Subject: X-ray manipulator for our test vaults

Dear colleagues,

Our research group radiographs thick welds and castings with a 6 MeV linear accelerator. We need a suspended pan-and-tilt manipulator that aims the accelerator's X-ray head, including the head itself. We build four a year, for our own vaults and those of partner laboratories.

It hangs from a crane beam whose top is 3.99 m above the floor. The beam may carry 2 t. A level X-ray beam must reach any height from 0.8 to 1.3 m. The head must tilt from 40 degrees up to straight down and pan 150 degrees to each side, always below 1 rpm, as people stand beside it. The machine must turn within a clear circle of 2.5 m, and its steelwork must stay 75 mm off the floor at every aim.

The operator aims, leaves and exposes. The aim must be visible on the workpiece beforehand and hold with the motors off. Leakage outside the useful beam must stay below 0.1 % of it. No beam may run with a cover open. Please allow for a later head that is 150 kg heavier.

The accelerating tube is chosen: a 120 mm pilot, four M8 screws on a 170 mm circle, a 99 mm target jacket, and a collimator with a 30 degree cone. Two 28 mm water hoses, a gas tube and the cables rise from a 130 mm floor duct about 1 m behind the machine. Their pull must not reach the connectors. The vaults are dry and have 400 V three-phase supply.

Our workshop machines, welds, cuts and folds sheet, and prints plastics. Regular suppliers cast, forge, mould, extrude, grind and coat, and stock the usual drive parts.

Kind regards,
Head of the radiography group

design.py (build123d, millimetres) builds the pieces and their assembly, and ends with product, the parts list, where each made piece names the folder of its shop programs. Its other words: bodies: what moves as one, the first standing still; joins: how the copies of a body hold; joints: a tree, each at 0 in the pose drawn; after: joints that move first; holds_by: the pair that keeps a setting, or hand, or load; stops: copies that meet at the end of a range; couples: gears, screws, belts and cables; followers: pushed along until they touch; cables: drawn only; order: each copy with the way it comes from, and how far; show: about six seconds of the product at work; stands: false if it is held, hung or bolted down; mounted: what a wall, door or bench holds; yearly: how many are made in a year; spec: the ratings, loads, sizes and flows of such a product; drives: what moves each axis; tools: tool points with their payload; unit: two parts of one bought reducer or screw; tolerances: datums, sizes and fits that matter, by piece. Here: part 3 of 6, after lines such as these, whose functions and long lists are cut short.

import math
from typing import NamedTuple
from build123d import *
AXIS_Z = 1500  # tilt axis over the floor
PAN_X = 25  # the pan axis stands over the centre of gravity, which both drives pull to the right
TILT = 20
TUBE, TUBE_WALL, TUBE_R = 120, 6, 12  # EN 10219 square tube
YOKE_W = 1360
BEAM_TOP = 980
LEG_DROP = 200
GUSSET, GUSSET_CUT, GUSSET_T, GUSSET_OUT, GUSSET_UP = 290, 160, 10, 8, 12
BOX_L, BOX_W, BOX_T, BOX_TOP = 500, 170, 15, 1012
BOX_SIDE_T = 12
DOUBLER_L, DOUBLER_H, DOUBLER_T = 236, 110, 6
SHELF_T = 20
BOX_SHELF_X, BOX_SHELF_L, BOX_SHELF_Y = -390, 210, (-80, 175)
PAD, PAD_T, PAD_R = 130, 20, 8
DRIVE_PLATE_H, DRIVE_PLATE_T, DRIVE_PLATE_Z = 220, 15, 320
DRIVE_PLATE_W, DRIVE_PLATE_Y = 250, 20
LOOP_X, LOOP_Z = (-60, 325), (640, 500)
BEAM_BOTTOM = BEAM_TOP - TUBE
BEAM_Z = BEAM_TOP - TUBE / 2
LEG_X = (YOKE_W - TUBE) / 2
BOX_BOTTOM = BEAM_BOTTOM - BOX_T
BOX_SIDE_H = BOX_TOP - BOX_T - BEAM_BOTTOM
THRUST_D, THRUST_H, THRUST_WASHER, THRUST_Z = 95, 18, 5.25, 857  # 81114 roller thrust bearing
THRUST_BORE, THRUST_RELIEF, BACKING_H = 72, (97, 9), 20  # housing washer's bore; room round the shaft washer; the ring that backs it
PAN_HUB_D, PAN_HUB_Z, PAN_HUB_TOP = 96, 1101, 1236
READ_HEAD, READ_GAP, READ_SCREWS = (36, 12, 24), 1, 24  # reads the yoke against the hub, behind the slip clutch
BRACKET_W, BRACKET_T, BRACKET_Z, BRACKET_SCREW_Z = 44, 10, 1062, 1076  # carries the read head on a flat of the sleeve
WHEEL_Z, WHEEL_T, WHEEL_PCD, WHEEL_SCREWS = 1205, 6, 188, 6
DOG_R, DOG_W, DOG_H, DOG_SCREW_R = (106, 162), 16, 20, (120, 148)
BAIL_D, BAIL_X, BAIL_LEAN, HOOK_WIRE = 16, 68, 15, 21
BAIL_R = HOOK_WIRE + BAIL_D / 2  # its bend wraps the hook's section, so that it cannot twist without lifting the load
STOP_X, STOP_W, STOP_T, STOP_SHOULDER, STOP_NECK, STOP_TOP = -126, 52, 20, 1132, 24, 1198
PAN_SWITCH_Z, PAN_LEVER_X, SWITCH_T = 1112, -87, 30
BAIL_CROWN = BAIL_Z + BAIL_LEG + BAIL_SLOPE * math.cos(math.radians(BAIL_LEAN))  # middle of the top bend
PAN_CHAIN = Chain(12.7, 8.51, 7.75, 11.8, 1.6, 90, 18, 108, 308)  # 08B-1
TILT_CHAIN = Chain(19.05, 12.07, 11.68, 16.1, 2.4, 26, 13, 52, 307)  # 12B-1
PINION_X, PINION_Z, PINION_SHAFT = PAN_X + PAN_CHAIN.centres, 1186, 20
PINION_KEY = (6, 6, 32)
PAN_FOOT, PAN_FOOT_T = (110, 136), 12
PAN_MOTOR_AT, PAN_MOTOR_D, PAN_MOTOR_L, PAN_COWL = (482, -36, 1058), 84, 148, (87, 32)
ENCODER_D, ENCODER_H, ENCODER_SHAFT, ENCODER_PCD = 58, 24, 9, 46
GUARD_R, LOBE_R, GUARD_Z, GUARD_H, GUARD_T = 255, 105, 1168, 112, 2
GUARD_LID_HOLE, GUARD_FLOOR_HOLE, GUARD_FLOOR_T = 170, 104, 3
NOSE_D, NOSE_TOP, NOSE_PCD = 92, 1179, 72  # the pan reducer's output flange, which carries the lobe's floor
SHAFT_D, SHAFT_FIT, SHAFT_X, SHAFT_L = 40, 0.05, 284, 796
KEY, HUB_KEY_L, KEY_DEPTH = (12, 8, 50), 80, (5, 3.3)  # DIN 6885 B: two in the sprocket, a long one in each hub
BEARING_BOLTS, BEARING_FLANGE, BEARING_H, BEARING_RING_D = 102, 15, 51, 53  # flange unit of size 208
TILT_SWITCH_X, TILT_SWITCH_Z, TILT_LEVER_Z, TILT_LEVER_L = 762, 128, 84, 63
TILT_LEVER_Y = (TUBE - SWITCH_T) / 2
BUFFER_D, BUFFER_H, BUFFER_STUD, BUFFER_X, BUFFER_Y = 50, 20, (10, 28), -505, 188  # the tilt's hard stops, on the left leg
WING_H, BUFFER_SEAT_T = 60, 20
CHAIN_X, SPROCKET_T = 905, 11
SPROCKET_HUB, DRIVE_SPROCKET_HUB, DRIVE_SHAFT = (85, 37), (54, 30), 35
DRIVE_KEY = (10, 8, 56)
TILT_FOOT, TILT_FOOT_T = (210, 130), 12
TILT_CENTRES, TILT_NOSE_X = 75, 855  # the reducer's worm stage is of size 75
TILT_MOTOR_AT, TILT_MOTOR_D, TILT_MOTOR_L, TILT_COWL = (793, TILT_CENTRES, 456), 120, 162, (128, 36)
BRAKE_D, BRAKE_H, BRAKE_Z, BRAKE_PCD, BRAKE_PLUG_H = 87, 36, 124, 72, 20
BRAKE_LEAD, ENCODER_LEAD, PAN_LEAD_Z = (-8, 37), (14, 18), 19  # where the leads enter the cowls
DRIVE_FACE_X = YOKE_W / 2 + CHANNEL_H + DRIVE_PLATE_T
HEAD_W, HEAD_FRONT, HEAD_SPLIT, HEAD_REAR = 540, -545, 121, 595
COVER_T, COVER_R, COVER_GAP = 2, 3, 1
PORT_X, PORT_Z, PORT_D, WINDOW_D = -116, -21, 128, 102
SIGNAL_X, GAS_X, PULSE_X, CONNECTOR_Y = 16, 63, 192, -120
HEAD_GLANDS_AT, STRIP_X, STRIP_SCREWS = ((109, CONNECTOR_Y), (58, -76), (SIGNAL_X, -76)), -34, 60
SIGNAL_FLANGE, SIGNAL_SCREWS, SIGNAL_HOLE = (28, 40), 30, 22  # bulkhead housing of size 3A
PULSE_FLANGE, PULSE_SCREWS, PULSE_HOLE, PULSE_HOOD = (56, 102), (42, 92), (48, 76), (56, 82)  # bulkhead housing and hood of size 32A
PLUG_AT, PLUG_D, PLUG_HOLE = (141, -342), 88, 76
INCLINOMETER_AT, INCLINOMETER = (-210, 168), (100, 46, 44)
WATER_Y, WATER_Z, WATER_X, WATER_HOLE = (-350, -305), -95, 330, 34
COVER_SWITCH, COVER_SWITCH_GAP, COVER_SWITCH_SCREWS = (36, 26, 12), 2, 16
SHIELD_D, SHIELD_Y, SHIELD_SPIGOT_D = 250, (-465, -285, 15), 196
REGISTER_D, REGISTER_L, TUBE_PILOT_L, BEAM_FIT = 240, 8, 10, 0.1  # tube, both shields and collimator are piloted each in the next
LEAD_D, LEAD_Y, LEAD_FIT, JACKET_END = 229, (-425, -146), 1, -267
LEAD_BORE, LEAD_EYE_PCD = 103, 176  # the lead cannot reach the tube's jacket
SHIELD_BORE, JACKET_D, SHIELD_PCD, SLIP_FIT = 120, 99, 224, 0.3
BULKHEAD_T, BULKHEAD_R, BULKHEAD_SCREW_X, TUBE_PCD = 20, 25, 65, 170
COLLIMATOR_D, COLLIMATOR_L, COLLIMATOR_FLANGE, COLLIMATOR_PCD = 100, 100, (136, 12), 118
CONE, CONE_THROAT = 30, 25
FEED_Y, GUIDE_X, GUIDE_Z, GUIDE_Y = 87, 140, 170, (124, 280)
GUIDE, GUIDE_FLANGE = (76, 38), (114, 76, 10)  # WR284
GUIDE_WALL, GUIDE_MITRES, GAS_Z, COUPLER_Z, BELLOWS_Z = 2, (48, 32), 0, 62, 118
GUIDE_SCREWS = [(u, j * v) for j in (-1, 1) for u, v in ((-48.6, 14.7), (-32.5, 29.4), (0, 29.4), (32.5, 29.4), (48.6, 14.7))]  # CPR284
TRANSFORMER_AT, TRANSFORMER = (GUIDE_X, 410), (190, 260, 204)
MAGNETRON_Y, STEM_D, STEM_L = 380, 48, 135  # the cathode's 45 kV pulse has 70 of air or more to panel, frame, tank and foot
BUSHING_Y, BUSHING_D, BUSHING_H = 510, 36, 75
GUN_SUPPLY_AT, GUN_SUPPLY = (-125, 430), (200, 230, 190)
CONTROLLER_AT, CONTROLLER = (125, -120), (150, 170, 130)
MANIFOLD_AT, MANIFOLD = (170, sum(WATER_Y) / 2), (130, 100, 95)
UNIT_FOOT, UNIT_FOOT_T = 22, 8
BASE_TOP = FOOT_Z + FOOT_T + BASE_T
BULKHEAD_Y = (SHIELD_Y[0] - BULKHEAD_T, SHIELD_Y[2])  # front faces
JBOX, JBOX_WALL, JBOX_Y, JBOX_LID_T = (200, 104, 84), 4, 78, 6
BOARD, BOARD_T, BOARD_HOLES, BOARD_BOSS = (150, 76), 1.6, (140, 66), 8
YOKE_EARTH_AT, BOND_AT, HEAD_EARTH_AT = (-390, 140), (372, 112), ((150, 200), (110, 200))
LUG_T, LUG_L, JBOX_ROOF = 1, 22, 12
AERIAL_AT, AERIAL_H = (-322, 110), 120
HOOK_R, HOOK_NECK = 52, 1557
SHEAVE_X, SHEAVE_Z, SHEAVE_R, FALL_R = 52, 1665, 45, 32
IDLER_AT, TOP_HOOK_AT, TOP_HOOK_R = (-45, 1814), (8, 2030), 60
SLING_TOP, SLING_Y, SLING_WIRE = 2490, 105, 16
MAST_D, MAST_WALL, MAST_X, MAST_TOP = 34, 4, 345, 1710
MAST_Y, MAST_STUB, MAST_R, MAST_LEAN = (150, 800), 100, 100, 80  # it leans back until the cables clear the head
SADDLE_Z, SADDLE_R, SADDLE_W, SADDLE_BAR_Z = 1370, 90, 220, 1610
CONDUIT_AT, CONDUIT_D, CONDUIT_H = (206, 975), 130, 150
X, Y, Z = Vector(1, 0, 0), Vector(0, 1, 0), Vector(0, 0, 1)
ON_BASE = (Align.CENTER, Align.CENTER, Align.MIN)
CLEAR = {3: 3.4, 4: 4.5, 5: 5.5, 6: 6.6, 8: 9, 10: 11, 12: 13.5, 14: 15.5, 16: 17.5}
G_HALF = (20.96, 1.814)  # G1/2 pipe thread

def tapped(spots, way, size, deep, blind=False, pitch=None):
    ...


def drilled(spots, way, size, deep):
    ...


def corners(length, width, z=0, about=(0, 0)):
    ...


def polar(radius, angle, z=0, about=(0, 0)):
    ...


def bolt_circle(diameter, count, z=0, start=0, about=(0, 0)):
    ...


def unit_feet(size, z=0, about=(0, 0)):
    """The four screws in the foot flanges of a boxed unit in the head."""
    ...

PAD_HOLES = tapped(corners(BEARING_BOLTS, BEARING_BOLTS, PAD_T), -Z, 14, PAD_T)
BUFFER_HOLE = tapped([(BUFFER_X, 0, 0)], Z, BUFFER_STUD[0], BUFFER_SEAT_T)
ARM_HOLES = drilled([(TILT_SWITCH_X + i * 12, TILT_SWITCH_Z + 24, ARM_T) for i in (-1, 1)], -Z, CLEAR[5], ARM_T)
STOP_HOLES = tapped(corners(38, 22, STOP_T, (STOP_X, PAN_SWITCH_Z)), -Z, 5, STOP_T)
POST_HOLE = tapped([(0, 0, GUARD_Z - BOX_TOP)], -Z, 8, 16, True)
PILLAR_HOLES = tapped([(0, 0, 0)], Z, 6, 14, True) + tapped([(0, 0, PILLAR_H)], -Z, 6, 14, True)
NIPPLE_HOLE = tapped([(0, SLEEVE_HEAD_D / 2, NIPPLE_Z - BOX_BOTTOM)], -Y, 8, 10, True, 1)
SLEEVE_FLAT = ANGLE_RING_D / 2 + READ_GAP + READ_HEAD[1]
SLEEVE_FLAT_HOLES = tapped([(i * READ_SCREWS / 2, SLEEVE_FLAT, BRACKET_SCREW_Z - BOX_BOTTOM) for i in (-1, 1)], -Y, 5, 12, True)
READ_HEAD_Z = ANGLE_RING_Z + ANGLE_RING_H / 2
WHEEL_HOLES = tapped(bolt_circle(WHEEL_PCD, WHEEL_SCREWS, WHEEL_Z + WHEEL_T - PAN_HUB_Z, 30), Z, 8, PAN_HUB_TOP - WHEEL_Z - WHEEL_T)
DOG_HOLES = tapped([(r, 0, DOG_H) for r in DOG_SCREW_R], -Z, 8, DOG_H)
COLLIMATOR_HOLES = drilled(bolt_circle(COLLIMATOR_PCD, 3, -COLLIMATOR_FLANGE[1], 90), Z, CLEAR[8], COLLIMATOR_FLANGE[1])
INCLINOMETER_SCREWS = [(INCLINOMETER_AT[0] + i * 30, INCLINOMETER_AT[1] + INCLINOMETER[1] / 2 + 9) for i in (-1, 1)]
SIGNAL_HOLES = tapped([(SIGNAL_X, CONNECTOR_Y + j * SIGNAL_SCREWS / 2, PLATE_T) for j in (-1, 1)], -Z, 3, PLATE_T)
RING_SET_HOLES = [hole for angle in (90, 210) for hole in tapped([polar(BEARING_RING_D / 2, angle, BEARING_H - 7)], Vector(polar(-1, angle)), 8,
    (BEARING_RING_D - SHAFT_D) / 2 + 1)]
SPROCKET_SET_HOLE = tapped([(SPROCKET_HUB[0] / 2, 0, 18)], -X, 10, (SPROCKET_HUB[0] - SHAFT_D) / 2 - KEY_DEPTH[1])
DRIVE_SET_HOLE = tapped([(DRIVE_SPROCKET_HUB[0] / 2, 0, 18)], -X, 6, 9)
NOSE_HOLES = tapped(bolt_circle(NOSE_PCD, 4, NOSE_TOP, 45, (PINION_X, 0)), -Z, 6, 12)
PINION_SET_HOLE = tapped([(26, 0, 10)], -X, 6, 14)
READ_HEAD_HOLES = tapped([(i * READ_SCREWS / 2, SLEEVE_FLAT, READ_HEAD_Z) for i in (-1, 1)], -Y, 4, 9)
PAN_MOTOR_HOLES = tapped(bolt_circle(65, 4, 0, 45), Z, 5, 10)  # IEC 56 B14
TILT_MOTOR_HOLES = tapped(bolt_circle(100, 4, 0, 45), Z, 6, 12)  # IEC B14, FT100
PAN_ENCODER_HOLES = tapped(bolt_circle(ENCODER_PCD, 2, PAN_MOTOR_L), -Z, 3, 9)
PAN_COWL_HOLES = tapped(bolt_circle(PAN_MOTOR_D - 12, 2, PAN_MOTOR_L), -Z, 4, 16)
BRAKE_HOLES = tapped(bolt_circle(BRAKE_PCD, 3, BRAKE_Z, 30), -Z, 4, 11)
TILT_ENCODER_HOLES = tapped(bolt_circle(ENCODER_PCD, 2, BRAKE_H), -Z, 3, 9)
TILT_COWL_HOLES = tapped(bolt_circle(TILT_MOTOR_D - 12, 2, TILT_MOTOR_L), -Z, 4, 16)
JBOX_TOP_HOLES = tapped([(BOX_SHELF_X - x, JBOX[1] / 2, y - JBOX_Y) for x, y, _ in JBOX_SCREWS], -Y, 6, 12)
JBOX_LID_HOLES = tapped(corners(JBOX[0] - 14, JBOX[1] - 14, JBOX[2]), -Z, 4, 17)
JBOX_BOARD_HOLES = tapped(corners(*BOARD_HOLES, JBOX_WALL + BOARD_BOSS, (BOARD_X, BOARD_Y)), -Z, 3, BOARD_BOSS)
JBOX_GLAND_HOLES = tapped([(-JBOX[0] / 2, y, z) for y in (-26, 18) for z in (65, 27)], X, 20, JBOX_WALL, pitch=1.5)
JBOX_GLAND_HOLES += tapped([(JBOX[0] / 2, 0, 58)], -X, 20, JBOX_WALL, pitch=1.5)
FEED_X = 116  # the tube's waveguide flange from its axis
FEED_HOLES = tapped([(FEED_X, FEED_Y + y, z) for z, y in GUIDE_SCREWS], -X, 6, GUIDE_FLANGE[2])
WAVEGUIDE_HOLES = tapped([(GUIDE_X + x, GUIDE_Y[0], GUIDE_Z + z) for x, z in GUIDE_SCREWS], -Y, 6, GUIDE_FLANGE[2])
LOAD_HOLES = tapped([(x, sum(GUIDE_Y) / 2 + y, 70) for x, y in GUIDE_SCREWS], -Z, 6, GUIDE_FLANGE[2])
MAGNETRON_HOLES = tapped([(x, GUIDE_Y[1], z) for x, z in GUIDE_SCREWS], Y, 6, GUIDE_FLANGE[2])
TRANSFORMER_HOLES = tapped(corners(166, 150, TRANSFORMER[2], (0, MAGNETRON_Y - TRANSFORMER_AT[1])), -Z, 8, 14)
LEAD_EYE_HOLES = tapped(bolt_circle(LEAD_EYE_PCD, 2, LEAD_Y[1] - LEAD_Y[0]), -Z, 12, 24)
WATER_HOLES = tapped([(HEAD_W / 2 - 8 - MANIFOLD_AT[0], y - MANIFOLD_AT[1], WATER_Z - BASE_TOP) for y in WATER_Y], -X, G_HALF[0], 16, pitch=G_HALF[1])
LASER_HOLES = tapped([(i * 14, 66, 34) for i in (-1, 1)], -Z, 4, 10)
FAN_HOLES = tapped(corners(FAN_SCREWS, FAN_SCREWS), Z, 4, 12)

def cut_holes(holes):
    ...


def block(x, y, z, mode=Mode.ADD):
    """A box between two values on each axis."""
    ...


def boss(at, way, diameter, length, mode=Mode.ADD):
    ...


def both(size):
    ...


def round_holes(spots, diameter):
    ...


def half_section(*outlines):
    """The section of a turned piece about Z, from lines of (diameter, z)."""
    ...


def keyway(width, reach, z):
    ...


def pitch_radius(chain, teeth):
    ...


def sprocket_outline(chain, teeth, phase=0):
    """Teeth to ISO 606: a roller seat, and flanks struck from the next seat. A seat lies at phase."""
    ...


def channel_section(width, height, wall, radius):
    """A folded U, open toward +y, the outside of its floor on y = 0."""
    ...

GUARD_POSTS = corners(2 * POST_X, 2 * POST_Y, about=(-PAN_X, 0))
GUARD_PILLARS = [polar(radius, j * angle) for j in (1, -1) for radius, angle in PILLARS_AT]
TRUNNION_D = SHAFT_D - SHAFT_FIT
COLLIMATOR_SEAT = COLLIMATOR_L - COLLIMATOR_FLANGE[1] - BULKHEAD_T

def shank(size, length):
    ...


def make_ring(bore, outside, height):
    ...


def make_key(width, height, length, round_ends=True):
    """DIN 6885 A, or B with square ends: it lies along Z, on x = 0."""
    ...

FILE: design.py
def make_thrust_race():
    """The housing washer with its cage of rollers."""
    roller = THRUST_H - 2 * THRUST_WASHER
    with BuildPart() as race:
        revolve(half_section([(THRUST_BORE, THRUST_H), (THRUST_D, THRUST_H), (THRUST_D, THRUST_H - THRUST_WASHER), (93, THRUST_H - THRUST_WASHER), (93, THRUST_WASHER + 2),
            (THRUST_BORE, THRUST_WASHER + 2)]), Axis.Z)
        for spot in bolt_circle(75, 18):
            boss((*spot[:2], THRUST_H / 2), Vector(spot).normalized(), roller, roller)
    return race.part


def make_lip_seal(shaft, bore, width):
    """Drawn at the size of its seat; it is sold 0.2 to 0.35 larger"""
    with BuildPart() as seal:
        revolve(half_section([(bore, 0), (bore, width), (shaft + 2, width), (shaft - 0.2, 2), (shaft + 1, 0.5), (shaft + 4, 0.5), (shaft + 4.5, width - 2),
            (bore - 3, width - 2), (bore - 3, 0)]), Axis.Z)
    return seal.part


# ---------------------------------------------------------------- Bought: drives
def make_chain(chain):
    """The large sprocket's axis is Z, the small one's lies along +X."""
    large, small = pitch_radius(chain, chain.large), pitch_radius(chain, chain.small)
    leave = math.degrees(math.acos((large - small) / chain.centres))
    first = [Vector(polar(large, 180 - k * 360 / chain.large)) for k in range(int((180 - leave) * chain.large / 360) + 1)]
    last = [Vector(polar(small, k * 360 / chain.small, about=(chain.centres, 0))) for k in range(int(leave * chain.small / 360) + 1)]
    free = chain.links // 2 - len(first) - len(last) + 2
    half = first + [first[-1] + (last[-1] - first[-1]) * (k / free) for k in range(1, free)] + last[::-1]
    pins = half + [Vector(p.X, -p.Y) for p in half[-2:0:-1]]
    with BuildPart() as links:
        with BuildSketch():
            with Locations(*pins):
                Circle(chain.roller / 2)
        extrude(amount=chain.inside / 2, both=True)
        for outer in (0, 1):
            level = chain.inside / 2 + outer * chain.plate_t
            spans = list(zip(pins, pins[1:] + pins[:1]))[outer::2]
            with BuildSketch(Plane.XY.offset(level), Plane.XY.offset(-level - chain.plate_t)):
                with Locations(*[Location((a + b) / 2, math.degrees(math.atan2(b.Y - a.Y, b.X - a.X))) for a, b in spans]):
                    SlotCenterToCenter(chain.pitch, chain.plate_h - 2 * outer)
            extrude(amount=chain.plate_t)
    return links.part


def sprocket(chain, teeth, phase, hub, width, bore, key, set_hole, above=0):
    with BuildPart() as wheel:
        Cylinder(hub[0] / 2, hub[1] + width + above, align=ON_BASE)
        extrude(Plane.XY.offset(hub[1]) * sprocket_outline(chain, teeth, phase), amount=width, dir=Z)
        Hole(bore / 2)
        keyway(key[0], bore / 2 + key[1] / 2 - 0.2, (0, hub[1] + width + above))
        cut_holes(set_hole)
    return wheel.part


def make_tilt_sprocket():
    with BuildPart() as wheel:
        add(sprocket(TILT_CHAIN, TILT_CHAIN.large, 90 - TILT, SPROCKET_HUB, SPROCKET_T, SHAFT_D, (KEY[0], 7), SPROCKET_SET_HOLE))
        keyway(KEY[0], -SHAFT_D / 2 - KEY_DEPTH[1], (0, SPROCKET_HUB[1] + SPROCKET_T))
    return wheel.part


def make_drive_sprocket():
    return sprocket(TILT_CHAIN, TILT_CHAIN.small, 0, DRIVE_SPROCKET_HUB, SPROCKET_T, DRIVE_SHAFT, DRIVE_KEY, DRIVE_SET_HOLE)


def make_pan_pinion():
    """The sprocket lies between the friction discs of its slip clutch."""
    return sprocket(PAN_CHAIN, PAN_CHAIN.small, 0, (52, WHEEL_Z - PINION_Z - 0.5), WHEEL_T + 1, PINION_SHAFT, PINION_KEY, PINION_SET_HOLE, 18)


def motor_room(diameter, length, shaft, end):
    """The room for rotor and shaft in a motor whose face is z = 0."""
    return half_section([(0, -3), (shaft + 0.1, -3), (shaft + 0.1, 24), (diameter + 0.6, 24), (diameter + 0.6, length + 26), (shaft + 0.1, length + 26),
        (shaft + 0.1, end + 1), (0, end + 1)])


def make_rotor(diameter, length, shaft, end):
    """Its keyed end drives the worm; its tail, beyond end, turns the encoder."""
    with BuildPart() as rotor:
        revolve(half_section([(0, -2 * shaft), (shaft, -2 * shaft), (shaft, 25), (diameter, 25), (diameter, length + 25), (shaft, length + 25), (shaft, end - 1),
            (0, end - 1)]), Axis.Z)
        boss((0, 0, end - 1), Z, ENCODER_SHAFT, ENCODER_H - 6)
        block((0, shaft / 2 + 1.5), both(4), (-2 * shaft, -4))
    return rotor.part


def make_worm(shaft, reach, diameter):
    """A reducer's hollow input shaft, from the motor's face down to the first wheel."""
    with BuildPart() as worm:
        revolve(half_section([(0, -reach), (diameter, -reach), (diameter, -12), (diameter - 4, -12), (diameter - 4, -4), (shaft, -4), (shaft, -2 * shaft - 1),
            (0, -2 * shaft - 1)]), Axis.Z)
        keyway(4, shaft / 2 + 1.7, (-2 * shaft - 1, -4))
    return worm.part


PAN_ROTOR, TILT_ROTOR = (46, 85, 9, PAN_MOTOR_L), (66, 85, 14, BRAKE_Z + BRAKE_H)
PAN_WORM, TILT_WORM = (9, 170, 18), (14, 205, 32)


def make_pan_motor():
    """Its terminal box points along +X."""
    with BuildPart() as motor:
        revolve(half_section([(0, 0), (PAN_MOTOR_D + 4, 0), (PAN_MOTOR_D + 4, 14), (PAN_MOTOR_D, 14), (PAN_MOTOR_D, PAN_MOTOR_L), (0, PAN_MOTOR_L)]), Axis.Z)
        block((36, 88), both(50), (96, PAN_MOTOR_L - 1))
        boss((68, -25, 114), -Y, 20, 14)
        revolve(motor_room(*PAN_ROTOR), Axis.Z, mode=Mode.SUBTRACT)
        cut_holes(PAN_MOTOR_HOLES + PAN_ENCODER_HOLES + PAN_COWL_HOLES)
    return motor.part


def make_tilt_motor():
    """The brake sits in its end shield; its terminal box points along +X."""
    with BuildPart() as motor:
        Cylinder(TILT_MOTOR_D / 2, TILT_MOTOR_L, align=ON_BASE)
        block((54, 108), both(56), (96, 154))
        block((108, 111), both(60), (94, 156))
        boss((86, -28, 128), -Y, 22, 16)
        boss((0, 0, BRAKE_Z), Z, BRAKE_D + 7, TILT_MOTOR_L, Mode.SUBTRACT)
        revolve(motor_room(*TILT_ROTOR), Axis.Z, mode=Mode.SUBTRACT)
        cut_holes(TILT_MOTOR_HOLES + BRAKE_HOLES + TILT_COWL_HOLES)
    return motor.part

def make_tilt_brake():
    with BuildPart() as brake:
        revolve(half_section([(BRAKE_D, 0), (BRAKE_D, 5), (BRAKE_D - 6, 5), (BRAKE_D - 6, 11), (BRAKE_D, 11), (BRAKE_D, BRAKE_H), (TILT_ROTOR[2] + 0.1, BRAKE_H),
            (TILT_ROTOR[2] + 0.1, 0)]), Axis.Z)
        boss((*BRAKE_LEAD, BRAKE_H), Z, 10, BRAKE_PLUG_H)
        cut_holes(drilled(bolt_circle(BRAKE_PCD, 3, start=30), Z, CLEAR[4], BRAKE_H) + TILT_ENCODER_HOLES)
    return brake.part


def make_encoder():
    with BuildPart() as encoder:
        Cylinder(ENCODER_D / 2, ENCODER_H, align=ON_BASE)
        chamfer(encoder.edges().sort_by(Axis.Z)[-1], 1.5)
        boss((0, 0, 0), Z, ENCODER_SHAFT + 0.1, ENCODER_H - 4, Mode.SUBTRACT)
        cut_holes(drilled(bolt_circle(ENCODER_PCD, 2), Z, CLEAR[3], ENCODER_H))
    return encoder.part


def cowl(diameter, height, screws, leads):
    """The cap over a motor's tail, with a pillar round each screw and a grommet for each lead."""
    spots = [(hole.at.X, hole.at.Y) for hole in screws]
    with BuildPart() as cap:
        revolve(half_section([(diameter - 16, 0), (diameter, 0), (diameter, height - 4), (diameter - 8, height), (0, height), (0, height - 2),
            (diameter - 10, height - 2), (diameter - 4, height - 5), (diameter - 4, 2), (diameter - 16, 2)]), Axis.Z)
        for spot in spots:
            boss(spot, Z, 9, height)
        for lead in leads:
            boss(lead.at, lead.way, 15, lead.deep - 1)
        cut_holes(drilled(spots, Z, CLEAR[4], height) + [lead._replace(at=lead.at - lead.way, deep=lead.deep + 3) for lead in leads])
    return cap.part


def make_pan_cowl():
    return cowl(*PAN_COWL, PAN_COWL_HOLES, drilled([(0, -PAN_COWL[0] / 2 - 5, PAN_LEAD_Z)], Y, 5.5, 7))


def make_tilt_cowl():
    return cowl(*TILT_COWL, TILT_COWL_HOLES, [hole for lead, size in ((BRAKE_LEAD, 6.5), (ENCODER_LEAD, 5.5)) for hole in drilled([(*lead, TILT_COWL[1] + 6)], -Z, size, 8)])


def worm_room(face, inward, worm):
    _, reach, diameter = worm
    boss(face, inward, diameter - 3.9, 12, Mode.SUBTRACT)
    boss(Vector(face) + inward * 11.9, inward, diameter + 0.1, reach - 11.8, Mode.SUBTRACT)


def output_shaft(diameter, length, wheel, key, key_at):
    """A reducer's output shaft along Z, with its worm wheel: diameter, middle and width."""
    with BuildPart() as shaft:
        Cylinder(diameter / 2, length, align=ON_BASE)
        chamfer(shaft.edges().filter_by(GeomType.CIRCLE), 1)
        boss((0, 0, wheel[1] - wheel[2] / 2), Z, wheel[0], wheel[2])
        with Locations((diameter / 2 - key[1] / 2 - 0.5, 0, key_at)):
            add(make_key(*key), mode=Mode.SUBTRACT)
    return shaft.part


PAN_OUTPUT_Z, TILT_OUTPUT_X = BOX_TOP + 14, DRIVE_FACE_X + 10
PAN_WORM_WHEEL = (2 * abs(PAN_MOTOR_AT[1]) - PAN_WORM[2] - 1, PAN_MOTOR_AT[2] - PAN_OUTPUT_Z, 20)
TILT_WORM_WHEEL = (2 * TILT_CENTRES - TILT_WORM[2] - 1, TILT_MOTOR_AT[0] - TILT_OUTPUT_X, 30)
PINION_KEY_Z, DRIVE_KEY_X = PINION_Z + 20, CHAIN_X - 17


def make_pan_output():
    return output_shaft(PINION_SHAFT, 204, PAN_WORM_WHEEL, PINION_KEY, PINION_KEY_Z - PAN_OUTPUT_Z)


def make_tilt_output():
    return output_shaft(DRIVE_SHAFT, 168, TILT_WORM_WHEEL, DRIVE_KEY, DRIVE_KEY_X - TILT_OUTPUT_X)


def make_pan_reducer():
    """In the yoke's frame. Its slotted foot tensions the chain."""
    x, y, z = PAN_MOTOR_AT
    with BuildPart() as case:
        with BuildSketch(Plane.XY.offset(BOX_TOP)):
            with Locations((PINION_X, 0)):
                RectangleRounded(PAN_FOOT[0] + 36, PAN_FOOT[1] + 26, 6)
            with Locations(*corners(*PAN_FOOT, about=(PINION_X, 0))):
                SlotOverall(21, CLEAR[10], mode=Mode.SUBTRACT)
        extrude(amount=PAN_FOOT_T)
        with BuildSketch(Plane.XY.offset(BOX_TOP + PAN_FOOT_T)):
            with Locations((PINION_X, 0)):
                RectangleRounded(128, 104, 14)
        extrude(amount=112)
        boss((PINION_X, 0, NOSE_TOP), -Z, NOSE_D, 46)
        boss((PINION_X + 50, y, z), X, 34, x - PINION_X - 50)
        block((PINION_X + 56, x - 36), (y - 17, 44), (z - 30, z + 22))
        block((PINION_X + 56, x - 27), (y - 8, 36), (z + 32, z + 94))
        block((PINION_X + 56, x - 36), (y - 4, 32), (z + 20, z + 34))
        boss((x - 8, y, z), X, PAN_MOTOR_D + 4, 8)
        worm_room(PAN_MOTOR_AT, -X, PAN_WORM)
        boss((PINION_X, 0, PAN_OUTPUT_Z - 0.1), Z, PINION_SHAFT + 0.1, 160, Mode.SUBTRACT)
        boss((PINION_X, 0, z - 10.1), Z, PAN_WORM_WHEEL[0] + 2, 20.2, Mode.SUBTRACT)
        cut_holes(drilled([(x, y + hole.at.X, z + hole.at.Y) for hole in PAN_MOTOR_HOLES], -X, CLEAR[5], 8) + NOSE_HOLES)
    return case.part


def make_tilt_reducer():
    """In the yoke's frame: a planetary stage under the motor, then the worm, whose wheel holds the slip clutch. Its slotted foot tensions the chain."""
    x, y, z = TILT_MOTOR_AT
    axis, back = TILT_CHAIN.centres, DRIVE_FACE_X + TILT_FOOT_T
    with BuildPart() as case:
        with BuildSketch(Plane.YZ.offset(DRIVE_FACE_X)):
            with Locations((DRIVE_PLATE_Y, DRIVE_PLATE_Z)):
                RectangleRounded(TILT_FOOT[0] + 28, TILT_FOOT[1] + 42, 8)
            with Locations(*corners(*TILT_FOOT, about=(DRIVE_PLATE_Y, DRIVE_PLATE_Z))):
                SlotOverall(25, CLEAR[12], rotation=90, mode=Mode.SUBTRACT)
        extrude(amount=TILT_FOOT_T)
        with BuildSketch(Plane.YZ.offset(back)):
            with Locations((0, axis + 13)):
                RectangleRounded(140, 166, 34)
        extrude(amount=84)
        boss((back, 0, axis), X, 84, TILT_NOSE_X - back)
        block((back + 78, TILT_NOSE_X), both(92), (axis + 18, axis + 96))
        boss((x, y, axis - 66), Z, 60, z - axis + 66)
        block((back, x), (0, y + 14), (axis - 60, axis + 90))
        boss((x, y, axis + 96), Z, 78, z - axis - 96)
        boss((x, y, z - 10), Z, TILT_MOTOR_D + 8, 10)
        worm_room(TILT_MOTOR_AT, -Z, TILT_WORM)
        boss((TILT_OUTPUT_X - 0.1, 0, axis), X, DRIVE_SHAFT + 0.1, 130, Mode.SUBTRACT)
        boss((x - TILT_WORM_WHEEL[2] / 2 - 0.1, 0, axis), X, TILT_WORM_WHEEL[0] + 2, TILT_WORM_WHEEL[2] + 0.2, Mode.SUBTRACT)
        cut_holes(drilled([(x + hole.at.X, y + hole.at.Y, z) for hole in TILT_MOTOR_HOLES], -Z, CLEAR[6], 10))
    return case.part


# ---------------------------------------------------------------- Bought: switches and junction box
def pan_switch_holes(side):
    """Each switch takes one diagonal of the post's four holes."""
    return [STOP_HOLES[k] for k in ((0, 3) if side < 0 else (1, 2))]


def tilt_switch_holes(side):
    return tapped([(hole.at.X, side * TUBE / 2, hole.at.Y) for hole in ARM_HOLES], -side * Y, 5, 14)


def make_pan_switch():
    """It lies on z = 0; its lever's shaft leaves along +X."""
    nose = PAN_LEVER_X - STOP_X - 5
    with BuildPart() as switch:
        block((-32, 28), both(36), (0, SWITCH_T))
        block((28, nose), both(26), (3, SWITCH_T - 3))
        boss((-32, 0, SWITCH_T / 2), -X, 18, 24)
        boss((nose, 0, SWITCH_T / 2), -X, 6.1, 10.1, Mode.SUBTRACT)
        cut_holes(drilled([(hole.at.X - STOP_X, hole.at.Y - PAN_SWITCH_Z) for hole in pan_switch_holes(-1)], Z, CLEAR[5], SWITCH_T))
    return switch.part


def make_tilt_switch(side):
    """In the yoke's frame; its lever's shaft leaves along +X."""
    face, x, z = side * TUBE / 2, TILT_SWITCH_X, TILT_SWITCH_Z
    with BuildPart() as switch:
        block((x - 20, x + 20), (face, face - side * SWITCH_T), (z - 28, z + 38))
        block((x - 16, x + 6), (face - side * 2, face - side * (SWITCH_T - 2)), (TILT_LEVER_Z - 10, z - 28))
        boss((x, side * TILT_LEVER_Y, z + 38), Z, 18, 20)
        boss((x + 6, side * TILT_LEVER_Y, TILT_LEVER_Z), -X, 6.1, 10.1, Mode.SUBTRACT)
        cut_holes(tilt_switch_holes(side))
    return switch.part


def make_switch_lever(length, reach=5):
    """A rod along +X on a shaft along Z, reach from the switch's nose; it can be clamped at any angle."""
    with BuildPart() as lever:
        boss((0, 0, -reach - 10), Z, 6, 11)
        boss((0, 0, 0.5 - reach), Z, 12, reach + 4)
        boss((0, 0, 0), X, 4, length)
    return lever.part


def make_read_head():
    """About the pan axis."""
    with BuildPart() as head:
        block(both(READ_HEAD[0]), (SLEEVE_FLAT - READ_HEAD[1], SLEEVE_FLAT), (READ_HEAD_Z - READ_HEAD[2] / 2, READ_HEAD_Z + READ_HEAD[2] / 2))
        cut_holes(READ_HEAD_HOLES)
    return head.part


def make_junction_box():
    """It lies on z = 0 and opens toward +Z."""
    length, height, depth = JBOX
    with BuildPart() as box:
        with BuildSketch():
            RectangleRounded(length, height, 6)
        extrude(amount=depth)
        block(both(length - 2 * JBOX_WALL), (JBOX_WALL - height / 2, height / 2 - JBOX_ROOF), (JBOX_WALL, depth), Mode.SUBTRACT)
        for hole in JBOX_LID_HOLES:
            boss(hole.at, -Z, 11, 14)
        for hole in JBOX_BOARD_HOLES:
            boss(hole.at, -Z, 8, BOARD_BOSS)
        cut_holes(JBOX_TOP_HOLES + JBOX_LID_HOLES + JBOX_BOARD_HOLES + JBOX_GLAND_HOLES)
        for (x, y), diameter in ((AERIAL_AT, 12), (YOKE_EARTH_AT, CLEAR[6])):
            boss((BOX_SHELF_X - x, height / 2, y - JBOX_Y), -Y, diameter, JBOX_ROOF, Mode.SUBTRACT)
    return box.part


def make_junction_box_lid():
    with BuildPart() as lid:
        with BuildSketch():
            RectangleRounded(*JBOX[:2], 6)
        extrude(amount=JBOX_LID_T)
        chamfer(lid.edges().group_by(Axis.Z)[-1], 2)
        cut_holes(drilled([(hole.at.X, hole.at.Y) for hole in JBOX_LID_HOLES], Z, CLEAR[4], JBOX_LID_T))
    return lid.part


def make_terminal_strip():
    with BuildPart() as strip:
        Box(22, 70, 4, align=ON_BASE)
        with GridLocations(0, 6.2, 1, 8):
            Box(22, 5.6, 18, align=ON_BASE)
        with GridLocations(0, STRIP_SCREWS, 1, 2):
            Hole(CLEAR[3] / 2)
    return strip.part


def make_earth_lug():
    """Its barrel points along +X."""
    with BuildPart() as lug:
        Cylinder(6, LUG_T, align=ON_BASE)
        block((0, LUG_L - 8), both(5), (0, LUG_T))
        boss((LUG_L - 10, 0, 3), X, 5.5, 10)
        Hole(3.2)
    return lug.part


def make_receiver():
    with BuildPart() as receiver:
        revolve(half_section(shank(12, 16), [(34, 0), (34, 16), (28, 20), (8, 20), (5, 30), (4, AERIAL_H), (0, AERIAL_H)]), Axis.Z)
    return receiver.part


# ---------------------------------------------------------------- Bought: the accelerator
def guide_flange(plane, through):
    """A CPR284 flange that stands on the plane, with its opening and, if screws go through it, their holes."""
    with BuildSketch(plane) as flange:
        RectangleRounded(*GUIDE_FLANGE[:2], 5)
        Rectangle(GUIDE[0] - 4, GUIDE[1] - 4, mode=Mode.SUBTRACT)
        if through:
            round_holes(GUIDE_SCREWS, CLEAR[6])
    extrude(flange.sketch, amount=GUIDE_FLANGE[2])


def make_accelerating_tube():
    """On the beam line: the target in its tungsten jacket, copper cavities, mounting flange with its pilot, feed, ion pump and electron gun."""
    flange, nose = BULKHEAD_Y[1] + BULKHEAD_T, SHIELD_Y[0] + COLLIMATOR_SEAT + 1
    start = JACKET_END
    with BuildPart() as tube:
        boss((0, nose, 0), Y, JACKET_D, start - nose)
        with Locations(Plane((0, nose, 0), z_dir=Y)):
            Cone(CONE_THROAT / 2, 1, (CONE_THROAT / 2 - 1) / math.tan(math.radians(CONE / 2)), align=ON_BASE, mode=Mode.SUBTRACT)
        boss((0, start, 0), Y, 92, flange - start)
        for cavity in range(6):
            boss((0, start + 5 + cavity * 50, 0), Y, 112, 34)
        boss((0, flange, 0), Y, TUBE_PCD + 20, 12)
        boss((0, flange, 0), -Y, SHIELD_BORE - BEAM_FIT, TUBE_PILOT_L)
        block(both(100), (flange + 12, FEED_Y + 40), both(100))
        block((50, FEED_X - GUIDE_FLANGE[2]), (FEED_Y - GUIDE[1] / 2, FEED_Y + GUIDE[1] / 2), both(GUIDE[0]))
        guide_flange(Plane((FEED_X, FEED_Y, 0), x_dir=Z, z_dir=-X), False)
        boss((0, FEED_Y, 50), Z, 36, 40)
        block(both(80), (FEED_Y - 35, FEED_Y + 35), (90, 170))
        boss((0, FEED_Y + 40, 0), Y, 86, 14)
        for shed in range(4):
            boss((0, FEED_Y + 60 + shed * 16, 0), Y, 68, 8)
        boss((0, FEED_Y + 40, 0), Y, 52, 95)
        cut_holes(FEED_HOLES + drilled([(x, flange, z) for x, z, _ in bolt_circle(TUBE_PCD, 4, start=45)], Y, CLEAR[8], 12))
    return tube.part


COLLIMATOR_END = COLLIMATOR_L - COLLIMATOR_FLANGE[1]
COLLIMATOR_OUTSIDE = [(COLLIMATOR_FLANGE[0], -COLLIMATOR_FLANGE[1]), (COLLIMATOR_FLANGE[0], 0), (COLLIMATOR_D - BEAM_FIT, 0),
    (COLLIMATOR_D - BEAM_FIT, COLLIMATOR_END - 1), (COLLIMATOR_D - BEAM_FIT - 2, COLLIMATOR_END)]
COLLIMATOR_CONE = [(CONE_THROAT, COLLIMATOR_END), (CONE_THROAT + 2 * COLLIMATOR_L * math.tan(math.radians(CONE / 2)), -COLLIMATOR_FLANGE[1])]


def make_collimator():
    with BuildPart() as collimator:
        revolve(half_section(COLLIMATOR_OUTSIDE, COLLIMATOR_CONE), Axis.Z)
        cut_holes(COLLIMATOR_HOLES)
    return collimator.part


def make_lead_sleeve():
    """It bridges the joint of the two shields, so that no straight gap leads out."""
    length, step = LEAD_Y[1] - LEAD_Y[0], JACKET_END - 6 - LEAD_Y[0]
    with BuildPart() as sleeve:
        revolve(half_section([(LEAD_D - 4, 0), (LEAD_D, 2), (LEAD_D, length - 2), (LEAD_D - 4, length)],
            [(SHIELD_BORE, length), (SHIELD_BORE, step), (LEAD_BORE, step), (LEAD_BORE, 0)]), Axis.Z)
        cut_holes(LEAD_EYE_HOLES)
    return sleeve.part


def mitred_duct(inset):
    """The waveguide's outside, or its inside: an H bend from the feed into the riser, and an E bend at its top."""
    broad, narrow = (size / 2 - inset for size in GUIDE)
    h_cut, e_cut = (cut - 0.6 * inset for cut in GUIDE_MITRES)
    feed, right, low, front, top = PORT_X + FEED_X, GUIDE_X + broad, PORT_Z - broad, FEED_Y - narrow, GUIDE_Z + narrow
    with BuildPart() as duct:
        with BuildSketch(Plane.XZ.offset(-FEED_Y)):
            Polygon((feed, low), (right - h_cut, low), (right, low + h_cut), (right, BELLOWS_Z), (GUIDE_X - broad, BELLOWS_Z), (GUIDE_X - broad, PORT_Z + broad),
                (feed, PORT_Z + broad), align=None)
        extrude(amount=narrow, both=True)
        with BuildSketch(Plane.YZ.offset(GUIDE_X)):
            Polygon((front, BELLOWS_Z), (FEED_Y + narrow, BELLOWS_Z), (FEED_Y + narrow, GUIDE_Z - narrow), (GUIDE_Y[0], GUIDE_Z - narrow), (GUIDE_Y[0], top),
                (front + e_cut, top), (front, top - e_cut), align=None)
        extrude(amount=broad, both=True)
    return duct.part


GUIDE_FRONT = FEED_Y - GUIDE[1] / 2


def make_waveguide():
    """In the head's frame: rigid and brazed. The riser has the gas port with its switch, the coupler for the frequency control, and bellows that give a little."""
    outside, inside = mitred_duct(0), mitred_duct(GUIDE_WALL)
    with BuildPart() as guide:
        add(outside)
        with Locations(*[(GUIDE_X, FEED_Y, BELLOWS_Z + 8 * k) for k in range(-2, 3)]):
            Box(GUIDE[0] + 8, GUIDE[1] + 8, 4)
        add(inside, mode=Mode.SUBTRACT)
        guide_flange(Plane((PORT_X + FEED_X, FEED_Y, PORT_Z), x_dir=Z, z_dir=X), True)
        guide_flange(Plane((GUIDE_X, GUIDE_Y[0], GUIDE_Z), x_dir=X, z_dir=-Y), False)
        boss((GUIDE_X, GUIDE_FRONT, GAS_Z), -Y, 30, 40)
        block((GUIDE_X - 16, GUIDE_X + 16), (GUIDE_FRONT - 16, GUIDE_FRONT), (COUPLER_Z - 26, COUPLER_Z + 26))
        for j in (-1, 1):
            boss((GUIDE_X, GUIDE_FRONT, COUPLER_Z + j * 14), -Y, 16, 30)
        cut_holes(WAVEGUIDE_HOLES)
    return guide.part


def make_circulator():
    middle = sum(GUIDE_Y) / 2
    with BuildPart() as circulator:
        block(both(GUIDE[0]), (GUIDE_Y[0] + GUIDE_FLANGE[2], GUIDE_Y[1] - GUIDE_FLANGE[2]), both(GUIDE[1]))
        boss((-40, middle, 0), X, 80, 80)
        block(both(GUIDE[0]), (middle - GUIDE[1] / 2, middle + GUIDE[1] / 2), (0, 60))
        guide_flange(Plane((0, GUIDE_Y[0], 0), x_dir=X, z_dir=Y), True)
        guide_flange(Plane((0, GUIDE_Y[1], 0), x_dir=X, z_dir=-Y), True)
        guide_flange(Plane((0, middle, 60)), False)
        cut_holes(LOAD_HOLES)
    return circulator.part


def make_water_load():
    with BuildPart() as load:
        guide_flange(Plane.XY, True)
        block(both(GUIDE[0]), both(GUIDE[1]), (GUIDE_FLANGE[2], 70))
        for x in (-18, 18):
            boss((x, GUIDE[1] / 2, 52), Y, 14, 20)
    return load.part


MAGNETRON_FOOT = BASE_TOP + TRANSFORMER[2] - GUIDE_Z


def make_magnetron():
    """On the waveguide's line, between the poles of its magnet; the tuner's motor stands on top."""
    y = MAGNETRON_Y
    with BuildPart() as magnetron:
        block(both(186), (y - 88, y + 88), (MAGNETRON_FOOT, MAGNETRON_FOOT + 10))
        with BuildSketch(Plane.XZ.offset(-y)):
            with Locations((0, MAGNETRON_FOOT + 10)):
                add(channel_section(180, 175, 34, 12))
        extrude(amount=55, both=True)
        boss((-56, y, 0), X, 70, 112)
        boss((-26, y, 0), X, 124, 52)
        block(both(GUIDE[0]), (GUIDE_Y[1] + GUIDE_FLANGE[2], y - 45), both(GUIDE[1]))
        boss((0, GUIDE_Y[1] + 2 * GUIDE_FLANGE[2], 0), Y, 82, 40)
        boss((0, y, 0), Y, STEM_D, STEM_L)
        boss((0, y, 0), Z, 36, 105)
        block(both(42), (y - 21, y + 21), (100, 140))
        guide_flange(Plane((0, GUIDE_Y[1], 0), x_dir=X, z_dir=Y), False)
        cut_holes(MAGNETRON_HOLES + drilled([(hole.at.X, TRANSFORMER_AT[1] + hole.at.Y, MAGNETRON_FOOT) for hole in TRANSFORMER_HOLES], Z, CLEAR[8], 10))
    return magnetron.part


def boxed_unit(size):
    with BuildPart() as unit:
        with BuildSketch():
            RectangleRounded(*size[:2], 8)
        extrude(amount=size[2])
        block(both(size[0] - 16), both(size[1] + 2 * UNIT_FOOT), (0, UNIT_FOOT_T))
        cut_holes(drilled(unit_feet(size), Z, CLEAR[8], UNIT_FOOT_T))
    return unit.part


def make_pulse_transformer():
    with BuildPart() as unit:
        add(boxed_unit(TRANSFORMER))
        boss((0, BUSHING_Y - TRANSFORMER_AT[1], TRANSFORMER[2]), Z, BUSHING_D, BUSHING_H)
        boss((0, -TRANSFORMER[1] / 2, 150), -Y, 40, 24)
        cut_holes(TRANSFORMER_HOLES)
    return unit.part


def make_gun_supply():
    with BuildPart() as unit:
        add(boxed_unit(GUN_SUPPLY))
        boss((PORT_X - GUN_SUPPLY_AT[0], -GUN_SUPPLY[1] / 2, PORT_Z - BASE_TOP), -Y, 36, 24)
        with Locations((0, 0, GUN_SUPPLY[2])):
            with GridLocations(18, 0, 9, 1):
                Box(4, 170, 20, align=ON_BASE)
    return unit.part


def make_head_controller():
    with BuildPart() as unit:
        add(boxed_unit(CONTROLLER))
        with Locations((0, 0, CONTROLLER[2])):
            with GridLocations(44, 30, 3, 4):
                Box(30, 16, 14, align=ON_BASE)
    return unit.part


def make_water_manifold():
    with BuildPart() as unit:
        add(boxed_unit(MANIFOLD))
        for hole in WATER_HOLES:
            boss(hole.at, -X, 34, 40)
            boss((0, hole.at.Y, MANIFOLD[2]), Z, 18, 22)
        cut_holes(WATER_HOLES)
    return unit.part


WATER_REACH = WATER_X - HEAD_W / 2 + 8


def make_hose_coupling():
    """A swivel elbow: its G1/2 thread points along -Z, its hose tail along +X."""
    with BuildPart() as elbow:
        revolve(half_section(shank(G_HALF[0], 12), [(27, 0), (27, WATER_REACH + 12), (22, WATER_REACH + 15), (0, WATER_REACH + 15)]), Axis.Z)
        boss((0, 0, WATER_REACH), X, 23, 30)
        with BuildSketch(Plane.YZ.offset(22)):
            with Locations((0, WATER_REACH)):
                RegularPolygon(15, 6, major_radius=False)
        extrude(amount=16)
        boss((38, 0, WATER_REACH), X, 29, 22)
    return elbow.part


def make_dose_chamber():
    with BuildPart() as chamber:
        boss((0, 0, 22), Z, TUBE_PCD + 20, 12)
        boss((0, 0, 30), Z, 96, 4, Mode.SUBTRACT)
        for spot in bolt_circle(TUBE_PCD, 4, start=45):
            boss(spot, Z, 16, 22)
        cut_holes(LASER_HOLES + drilled(bolt_circle(TUBE_PCD, 4, start=45), Z, CLEAR[8], 34))
    return chamber.part


LASER_RING, LASER_T, LASER_REACH, LASER_FOIL = (108, 148), 12, 84, (14, 0.1)


def make_aiming_laser():
    """Ring and diode lie outside the X-ray cone, which is 96 across here. Only the mirror crosses it: a ribbon of foil that takes 0.1 % of the beam."""
    with BuildPart() as laser:
        Cylinder(LASER_RING[1] / 2, LASER_T, align=ON_BASE)
        Hole(LASER_RING[0] / 2)
        boss((0, LASER_RING[0] / 2, LASER_T / 2), Y, 10, LASER_REACH - LASER_RING[0] / 2)
        with Locations((0, 0, LASER_T / 2)):
            Box(LASER_RING[0] + 4, *LASER_FOIL, rotation=(-45, 0, 0))
        cut_holes(drilled([(hole.at.X, hole.at.Y) for hole in LASER_HOLES], Z, CLEAR[4], 12))
    return laser.part


def make_cover_switch():
    """It senses the cover in front of its +X face."""
    with BuildPart() as switch:
        Box(*COVER_SWITCH, align=ON_BASE)
        with GridLocations(0, COVER_SWITCH_SCREWS, 1, 2):
            Hole(CLEAR[4] / 2)
    return switch.part


def make_fan():
    with BuildPart() as fan:
        with BuildSketch():
            RectangleRounded(120, 120, 7)
            Circle(57, mode=Mode.SUBTRACT)
            Circle(24)
            with PolarLocations(40, 7):
                Rectangle(40, 3, rotation=20)
        extrude(amount=38)
        cut_holes(FAN_HOLES)
    return fan.part


# ---------------------------------------------------------------- Bought: fittings on the head
def make_signal_socket():
    with BuildPart() as socket:
        block(*map(both, SIGNAL_FLANGE), (0, 4))
        block(both(SIGNAL_FLANGE[0]), both(24), (4, 14))
        boss((0, 0, 0), -Z, SIGNAL_HOLE - 2, 18)
        cut_holes(drilled([(0, hole.at.Y - CONNECTOR_Y) for hole in SIGNAL_HOLES], Z, CLEAR[3], 4))
    return socket.part


def make_signal_plug():
    with BuildPart() as plug:
        block(both(SIGNAL_FLANGE[0]), both(SIGNAL_FLANGE[0]), (14, 42))
        chamfer(plug.edges().group_by(Axis.Z)[-1], 2)
        block(both(36), (-17, 6), (18, 36))
        boss((0, 0, 42), Z, 22, 10)
    return plug.part


def make_pulse_socket():
    with BuildPart() as socket:
        block(*map(both, PULSE_FLANGE), (0, 4))
        block(*map(both, PULSE_HOOD), (4, 30))
        block(both(PULSE_HOLE[0] - 4), both(PULSE_HOLE[1] - 4), (-24, 0))
        cut_holes(drilled(corners(*PULSE_SCREWS), Z, CLEAR[4], 4))
    return socket.part


def make_pulse_plug():
    """A heavy multipole hood with its locking lever and two label pads; the cable leaves at the side."""
    side, end = (size / 2 for size in PULSE_HOOD)
    with BuildPart() as plug:
        with BuildSketch(Plane.YZ):
            Polygon((-end, 30), (end, 30), (end, 116), (20 - end, 116), (-end, 98), align=None)
        extrude(amount=side, both=True)
        fillet(plug.edges().filter_by(Axis.Z), 5)
        with BuildSketch(Plane.XZ.offset(end)):
            Polygon((-6, 16), (6, 16), (16, 38), (-16, 38), align=None)
        extrude(amount=5)
        boss((0, -end, 23), -Y, 7, 7)
        block(both(2 * side + 16), (-end - 5, -end + 8), (31, 37))
        for i in (-1, 1):
            block((i * 9, i * 22), (-end - 1, -end), (78, 96))
        boss((side, 18, 86), X, 36, 26)
    return plug.part


def make_gas_coupling():
    """A bulkhead union, M20 x 1.5; the gas tube pushes into each end."""
    with BuildPart() as union:
        with BuildSketch():
            RegularPolygon(12, 6, major_radius=False)
        extrude(amount=6)
        revolve(half_section([(0, -20), (17, -20), (17, -8), (20, -8), (20, 18), (17, 20), (0, 20)]), Axis.Z)
        Hole(6.1)
    return union.part


def make_blanking_plug():
    with BuildPart() as plug:
        revolve(half_section([(0, 2), (PLUG_D - 3, 2), (PLUG_D, 0), (PLUG_HOLE, 0), (PLUG_HOLE, -COVER_T), (PLUG_HOLE + 0.8, -COVER_T), (PLUG_HOLE - 1, -9),
            (PLUG_HOLE - 3, -9), (PLUG_HOLE - 3, 0), (0, 0)]), Axis.Z)
    return plug.part


def make_inclinometer():
    length, width, height = INCLINOMETER
    with BuildPart() as sensor:
        Box(length, width, height, align=ON_BASE)
        fillet(sensor.edges().filter_by(Axis.Z), 3)
        block(both(length - 16), (0, width / 2 + 18), (0, 4))
        cut_holes(drilled([(x - INCLINOMETER_AT[0], y - INCLINOMETER_AT[1]) for x, y in INCLINOMETER_SCREWS], Z, CLEAR[5], 4))
    return sensor.part


# ---------------------------------------------------------------- Bought: hoist and rigging, about the pan axis
HOOK_Z = BAIL_CROWN + BAIL_R - BAIL_D / 2 - HOOK_WIRE + HOOK_R  # middle of the lower hook's bowl


def hook(plane, radius, wire, neck):
    """A forged hook whose bowl lies under the plane's origin and whose shank ends neck above it."""
    bend = 1.5 * wire
    shoulder = math.sqrt(radius * (radius + 2 * bend))
    back, tip = Vector(bend, shoulder) * (radius / (radius + bend)), Vector(polar(radius, 172))
    with BuildPart() as forging:
        with BuildLine() as path:
            Line((0, neck), (0, shoulder))
            TangentArc((0, shoulder), back, tangent=(0, -1))
            ThreePointArc(back, (0, -radius), tip)
        with BuildSketch(Plane((0, neck, 0), z_dir=Y)):
            Circle(wire)
        sweep(path=path.line)
        with Locations(Plane(tip - Vector(polar(2, 82)), z_dir=polar(1, 82))):
            Cone(wire - 1, wire / 2, wire, align=ON_BASE)
    return plane * forging.part


def make_hook_block():
    """A bolt through its neck locks the swivel. The hook's spring latch is left off"""
    with BuildPart() as sheaves:
        with BuildSketch(Plane.XZ):
            Polygon((-28, HOOK_NECK + 18), (28, HOOK_NECK + 18), (SHEAVE_X + 48, SHEAVE_Z - 14), (SHEAVE_X, SHEAVE_Z + 32), (-SHEAVE_X, SHEAVE_Z + 32),
                (-SHEAVE_X - 48, SHEAVE_Z - 14), align=None)
            with Locations((-SHEAVE_X, SHEAVE_Z), (SHEAVE_X, SHEAVE_Z)):
                Circle(SHEAVE_R)
        extrude(amount=34, both=True)
        block(both(184), both(30), (SHEAVE_Z + 5, SHEAVE_Z + 60), Mode.SUBTRACT)
        for x in (-SHEAVE_X, SHEAVE_X):
            boss((x, -44, SHEAVE_Z + 6), Y, 36, 88)
        boss((0, -42, HOOK_NECK + 52), Y, 24, 84)
        block(both(8), both(74), (HOOK_NECK + 70, SHEAVE_Z + 4))
        for i in (-1, 1):
            boss((i * (SHEAVE_X + 36), -39, SHEAVE_Z - 16), Y, 14, 78)
        boss((0, 0, HOOK_NECK - 2), Z, 56, 24)
        boss((0, -36, HOOK_NECK + 8), Y, 12, 72)
        add(hook(Plane((0, 0, HOOK_Z), x_dir=Y, z_dir=X), HOOK_R, HOOK_WIRE, HOOK_NECK + 10 - HOOK_Z))
    return sheaves.part


def make_hoist():
    """Top hook, which is pinned and does not swivel, with its latch; idler sheave, the chain's anchor, and the gear case with its hand wheel cover."""
    x, z = IDLER_AT
    with BuildPart() as hoist:
        with BuildSketch(Plane.XZ) as cheeks:
            Polygon((x - 48, z - 10), (x, z - 38), (x + 50, z - 16), (x + 54, z + 24), (x + 150, z + 30), (x + 140, z + 84), (x + 80, z + 118), (x + 16, z + 120),
                (x - 34, z + 66), align=None)
            fillet(cheeks.vertices(), 22)
        extrude(amount=34, both=True)
        block((x - 60, x + 60), both(30), (z - 50, z), Mode.SUBTRACT)
        boss((x, -44, z), Y, 36, 88)
        boss((x + 50, -42, z + 80), Y, 26, 84)
        with BuildSketch(Plane.XZ):
            Polygon((x - 22, z), (x - 18, z - 62), (x + 8, z - 92), (x + 22, z - 62), (x + 22, z), align=None)
        extrude(amount=12, both=True)
        boss((x + 6, -18, z - 68), Y, 14, 36)
        with BuildSketch(Plane.XZ) as case:
            Polygon((42, 1838), (62, 1760), (150, 1692), (228, 1762), (212, 1888), (96, 1888), align=None)
            fillet(case.vertices(), 20)
        extrude(amount=60, both=True)
        with BuildSketch(Plane.XZ.offset(60)) as cover:
            Polygon((76, 1770), (148, 1716), (212, 1768), (200, 1866), (100, 1866), align=None)
            fillet(cover.vertices(), 24)
        extrude(amount=30, taper=20)
        with BuildSketch(Plane.XZ.offset(90)):
            Polygon((122, 1800), (146, 1762), (172, 1800), (166, 1838), (128, 1838), align=None)
        extrude(amount=-3, mode=Mode.SUBTRACT)
        with Locations(Plane((138, 60, 1800), z_dir=Y)):
            Cone(70, 54, 36, align=ON_BASE)
        latch = Vector(TOP_HOOK_AT[0] - 8, 0, z + 124), Vector(TOP_HOOK_AT[0] - TOP_HOOK_R + 12, 0, TOP_HOOK_AT[1] + 6)
        boss(latch[0], latch[1] - latch[0], 10, (latch[1] - latch[0]).length)
        add(hook(Plane((TOP_HOOK_AT[0], 0, TOP_HOOK_AT[1]), x_dir=X, z_dir=Y), TOP_HOOK_R, HOOK_WIRE + 2, TOP_HOOK_AT[1] - z - 105))
    return hoist.part

def sling_link(pitch):
    """One link, faceted"""
    half, wide, cut = pitch / 2 + SLING_WIRE / 2 - 3, 1.3 * SLING_WIRE, 0.8 * SLING_WIRE
    quarter = [(half, wide - cut), (half - cut, wide)]
    with BuildPart() as link:
        with BuildLine() as path:
            Polyline((0, wide), *[(-x, y) for x, y in quarter[::-1]], *[(-x, -y) for x, y in quarter], *[(x, -y) for x, y in quarter[::-1]], *quarter, close=True)
        with BuildSketch(Plane((0, wide, 0), x_dir=Y, z_dir=X)):
            RegularPolygon(SLING_WIRE / 2, 8, major_radius=False, rotation=22.5)
        sweep(path=path.line, transition=Transition.RIGHT)
    return link.part


def make_sling_chain():
    """Wrapped round the crane beam and through the top hook; its origin is where the hook bears."""
    top = SLING_TOP - (TOP_HOOK_AT[1] + TOP_HOOK_R - HOOK_WIRE - 2)
    side = [(36, -29), (62, 28), (84, 92), (SLING_Y, 156), *[(SLING_Y, 156 + k * (top - 182) / 4) for k in range(1, 5)], (84, top + 24), (28, top + 28)]
    joints = [Vector(0, y, z) for y, z in side] + [Vector(0, -y, z) for y, z in side[::-1]]
    links = []
    for k, (a, b) in enumerate(zip(joints[-1:] + joints, joints)):
        lie = (b - a).normalized()
        links.append(Plane((a + b) / 2, x_dir=lie, z_dir=lie.cross(X) if k % 2 else X) * sling_link((b - a).length))
    with BuildPart() as sling:
        add(links)
    return sling.part


def make_cable_saddle():
    """Its cap sits on the end of the mast, which passes through the saddle."""
    bar, top, side = SADDLE_BAR_Z - SADDLE_Z, MAST_TOP - SADDLE_Z, SADDLE_W / 2 - 3
    with BuildPart() as saddle:
        with BuildSketch(Plane.YZ):
            Circle(SADDLE_R)
            Circle(SADDLE_R - 3, mode=Mode.SUBTRACT)
            Rectangle(2 * SADDLE_R, SADDLE_R, align=(Align.CENTER, Align.MAX), mode=Mode.SUBTRACT)
        extrude(amount=SADDLE_W / 2, both=True)
        for i in (-1, 1):
            stay = Vector(i * (side - MAST_D / 2), 0, bar - top + 10)
            boss((i * (side - 1), 0, SADDLE_R - 2), Z, 7, bar - SADDLE_R + 2)
            boss((i * MAST_D / 2, 0, top - 10), stay, 6, stay.length - 2)
        boss((-SADDLE_W / 2 - 4, 0, bar), X, 12, SADDLE_W + 8)
        boss((0, 0, bar - 10), Z, MAST_D + 8, 20)
        boss((0, 0, top - 30), Z, MAST_D + 8, 36)
        boss((0, 0, 0), Z, MAST_D + 1, top, Mode.SUBTRACT)
    return saddle.part


def make_floor_conduit():
    """Cables and hoses come up through it from the modulator and the chiller."""
    return make_ring(CONDUIT_D - 8, CONDUIT_D, CONDUIT_H)


# ---------------------------------------------------------------- Places
SIDES = (-1, 1)
YOKE = Pos(0, 0, AXIS_Z)
PAN = YOKE * Pos(PAN_X, 0, 0)
HEAD = YOKE * Rot(TILT, 0, 0)
BEAM_LINE = HEAD * Pos(PORT_X, 0, PORT_Z)
GUIDE_LINE = HEAD * Pos(GUIDE_X, 0, GUIDE_Z)


def at(origin, up, across=None):
    return Plane(Vector(origin), x_dir=across, z_dir=up).location


def level(z):
    return PAN * Pos(0, 0, z)


def seated(frames, holes, grip=0):
    """Where screws stand that go through grip into these tapped holes."""
    return [frame * at(hole.at - hole.way * grip, -hole.way) for frame in (frames if isinstance(frames, list) else [frames]) for hole in holes]


def lifted(places, height):
    return [place * Pos(0, 0, height) for place in places]


def bearing_on(frames, holes, radius, length):
    """Where screws of this length stand whose tips bear at radius."""
    return seated(frames, holes, radius + length - math.hypot(holes[0].at.X, holes[0].at.Y))


LEG_FACES = [((i * LEG_X + j * TUBE / 2, 0, 0), j * X) for i in SIDES for j in SIDES]
PADS = [YOKE * at(spot, out, Y) for spot, out in LEG_FACES]
PLAIN_PADS = PADS[:1] + PADS[2:]
BUFFER_SEATS = [YOKE * Pos(0, j * BUFFER_Y, -BUFFER_SEAT_T / 2) for j in SIDES]
BUFFERS = seated(BUFFER_SEATS, BUFFER_HOLE)
BEARING_RINGS = lifted([HEAD * at(spot, out, -Y) for spot, out in LEG_FACES], PAD_T)
BEARING_WASHERS = seated(PADS, PAD_HOLES, BEARING_FLANGE)
BEARING_SET_SCREWS = bearing_on(BEARING_RINGS, RING_SET_HOLES, TRUNNION_D / 2, 8)
TUBE_CAPS = [YOKE * Pos(i * LEG_X, 0, -LEG_DROP) for i in SIDES] + [YOKE * at((i * YOKE_W / 2, 0, BEAM_Z), i * X, Y) for i in SIDES]
GUSSETS = [YOKE * at((i * (YOKE_W / 2 + GUSSET_OUT), j * (TUBE + GUSSET_T) / 2, BEAM_TOP + GUSSET_UP), -i * Y, i * X) for i in SIDES for j in SIDES]
BOX_SIDES = [YOKE * at((0, j * TUBE / 2, BEAM_BOTTOM + BOX_SIDE_H / 2), j * Y, X) for j in SIDES]
LOOPS = [YOKE * at((x, TUBE / 2 + (BOX_SIDE_T + DOUBLER_T) * (abs(x) < DOUBLER_L / 2), BEAM_Z), Y, Z) for x in LOOP_X] + [YOKE * at((LEG_X, TUBE / 2, z), Y, X)
    for z in LOOP_Z]
POSTS = [PAN * Pos(x, y, BOX_TOP) for x, y, _ in GUARD_POSTS]
SHELVES = YOKE * Pos(0, 0, BOX_TOP - SHELF_T)
MAST = YOKE * Pos(MAST_X, MAST_Y[0], BOX_TOP)
DRIVE_PLATE = YOKE * at((DRIVE_FACE_X - DRIVE_PLATE_T, DRIVE_PLATE_Y, DRIVE_PLATE_Z), X, Y)

PILLARS = [PAN * Pos(x, y, GUARD_Z + GUARD_FLOOR_T) for x, y, _ in GUARD_PILLARS]
FLOOR_SCREWS = seated(POSTS, POST_HOLE, GUARD_FLOOR_T)
PILLAR_SCREWS = seated(PILLARS, PILLAR_HOLES[:1], GUARD_FLOOR_T) + seated(PILLARS, PILLAR_HOLES[1:], GUARD_T)
LIDS = [level(GUARD_Z + GUARD_H - GUARD_T), PAN * at((0, 0, GUARD_Z + GUARD_H), -Z, X)]
READ_HEAD_SCREWS, BRACKET_SCREWS = seated(PAN, READ_HEAD_HOLES, BRACKET_T), seated(level(BOX_BOTTOM), SLEEVE_FLAT_HOLES, BRACKET_T)
LOBE_SCREWS = seated(YOKE, NOSE_HOLES, GUARD_FLOOR_T)
NIPPLE = seated(level(BOX_BOTTOM), NIPPLE_HOLE)
WHEEL_SCREW_PLACES = seated(level(PAN_HUB_Z), WHEEL_HOLES, WHEEL_T) + seated(level(WHEEL_Z - DOG_H), DOG_HOLES, WHEEL_T)
BAIL_NUTS = [PAN * at((i * BAIL_X, 0, z), way, Y) for z, way in ((PAN_HUB_TOP, Z), (WHEEL_Z, -Z)) for i in SIDES]
PAN_SWITCHES = [YOKE * at((STOP_X, j * STOP_T / 2, PAN_SWITCH_Z), j * Y, X) for j in SIDES]
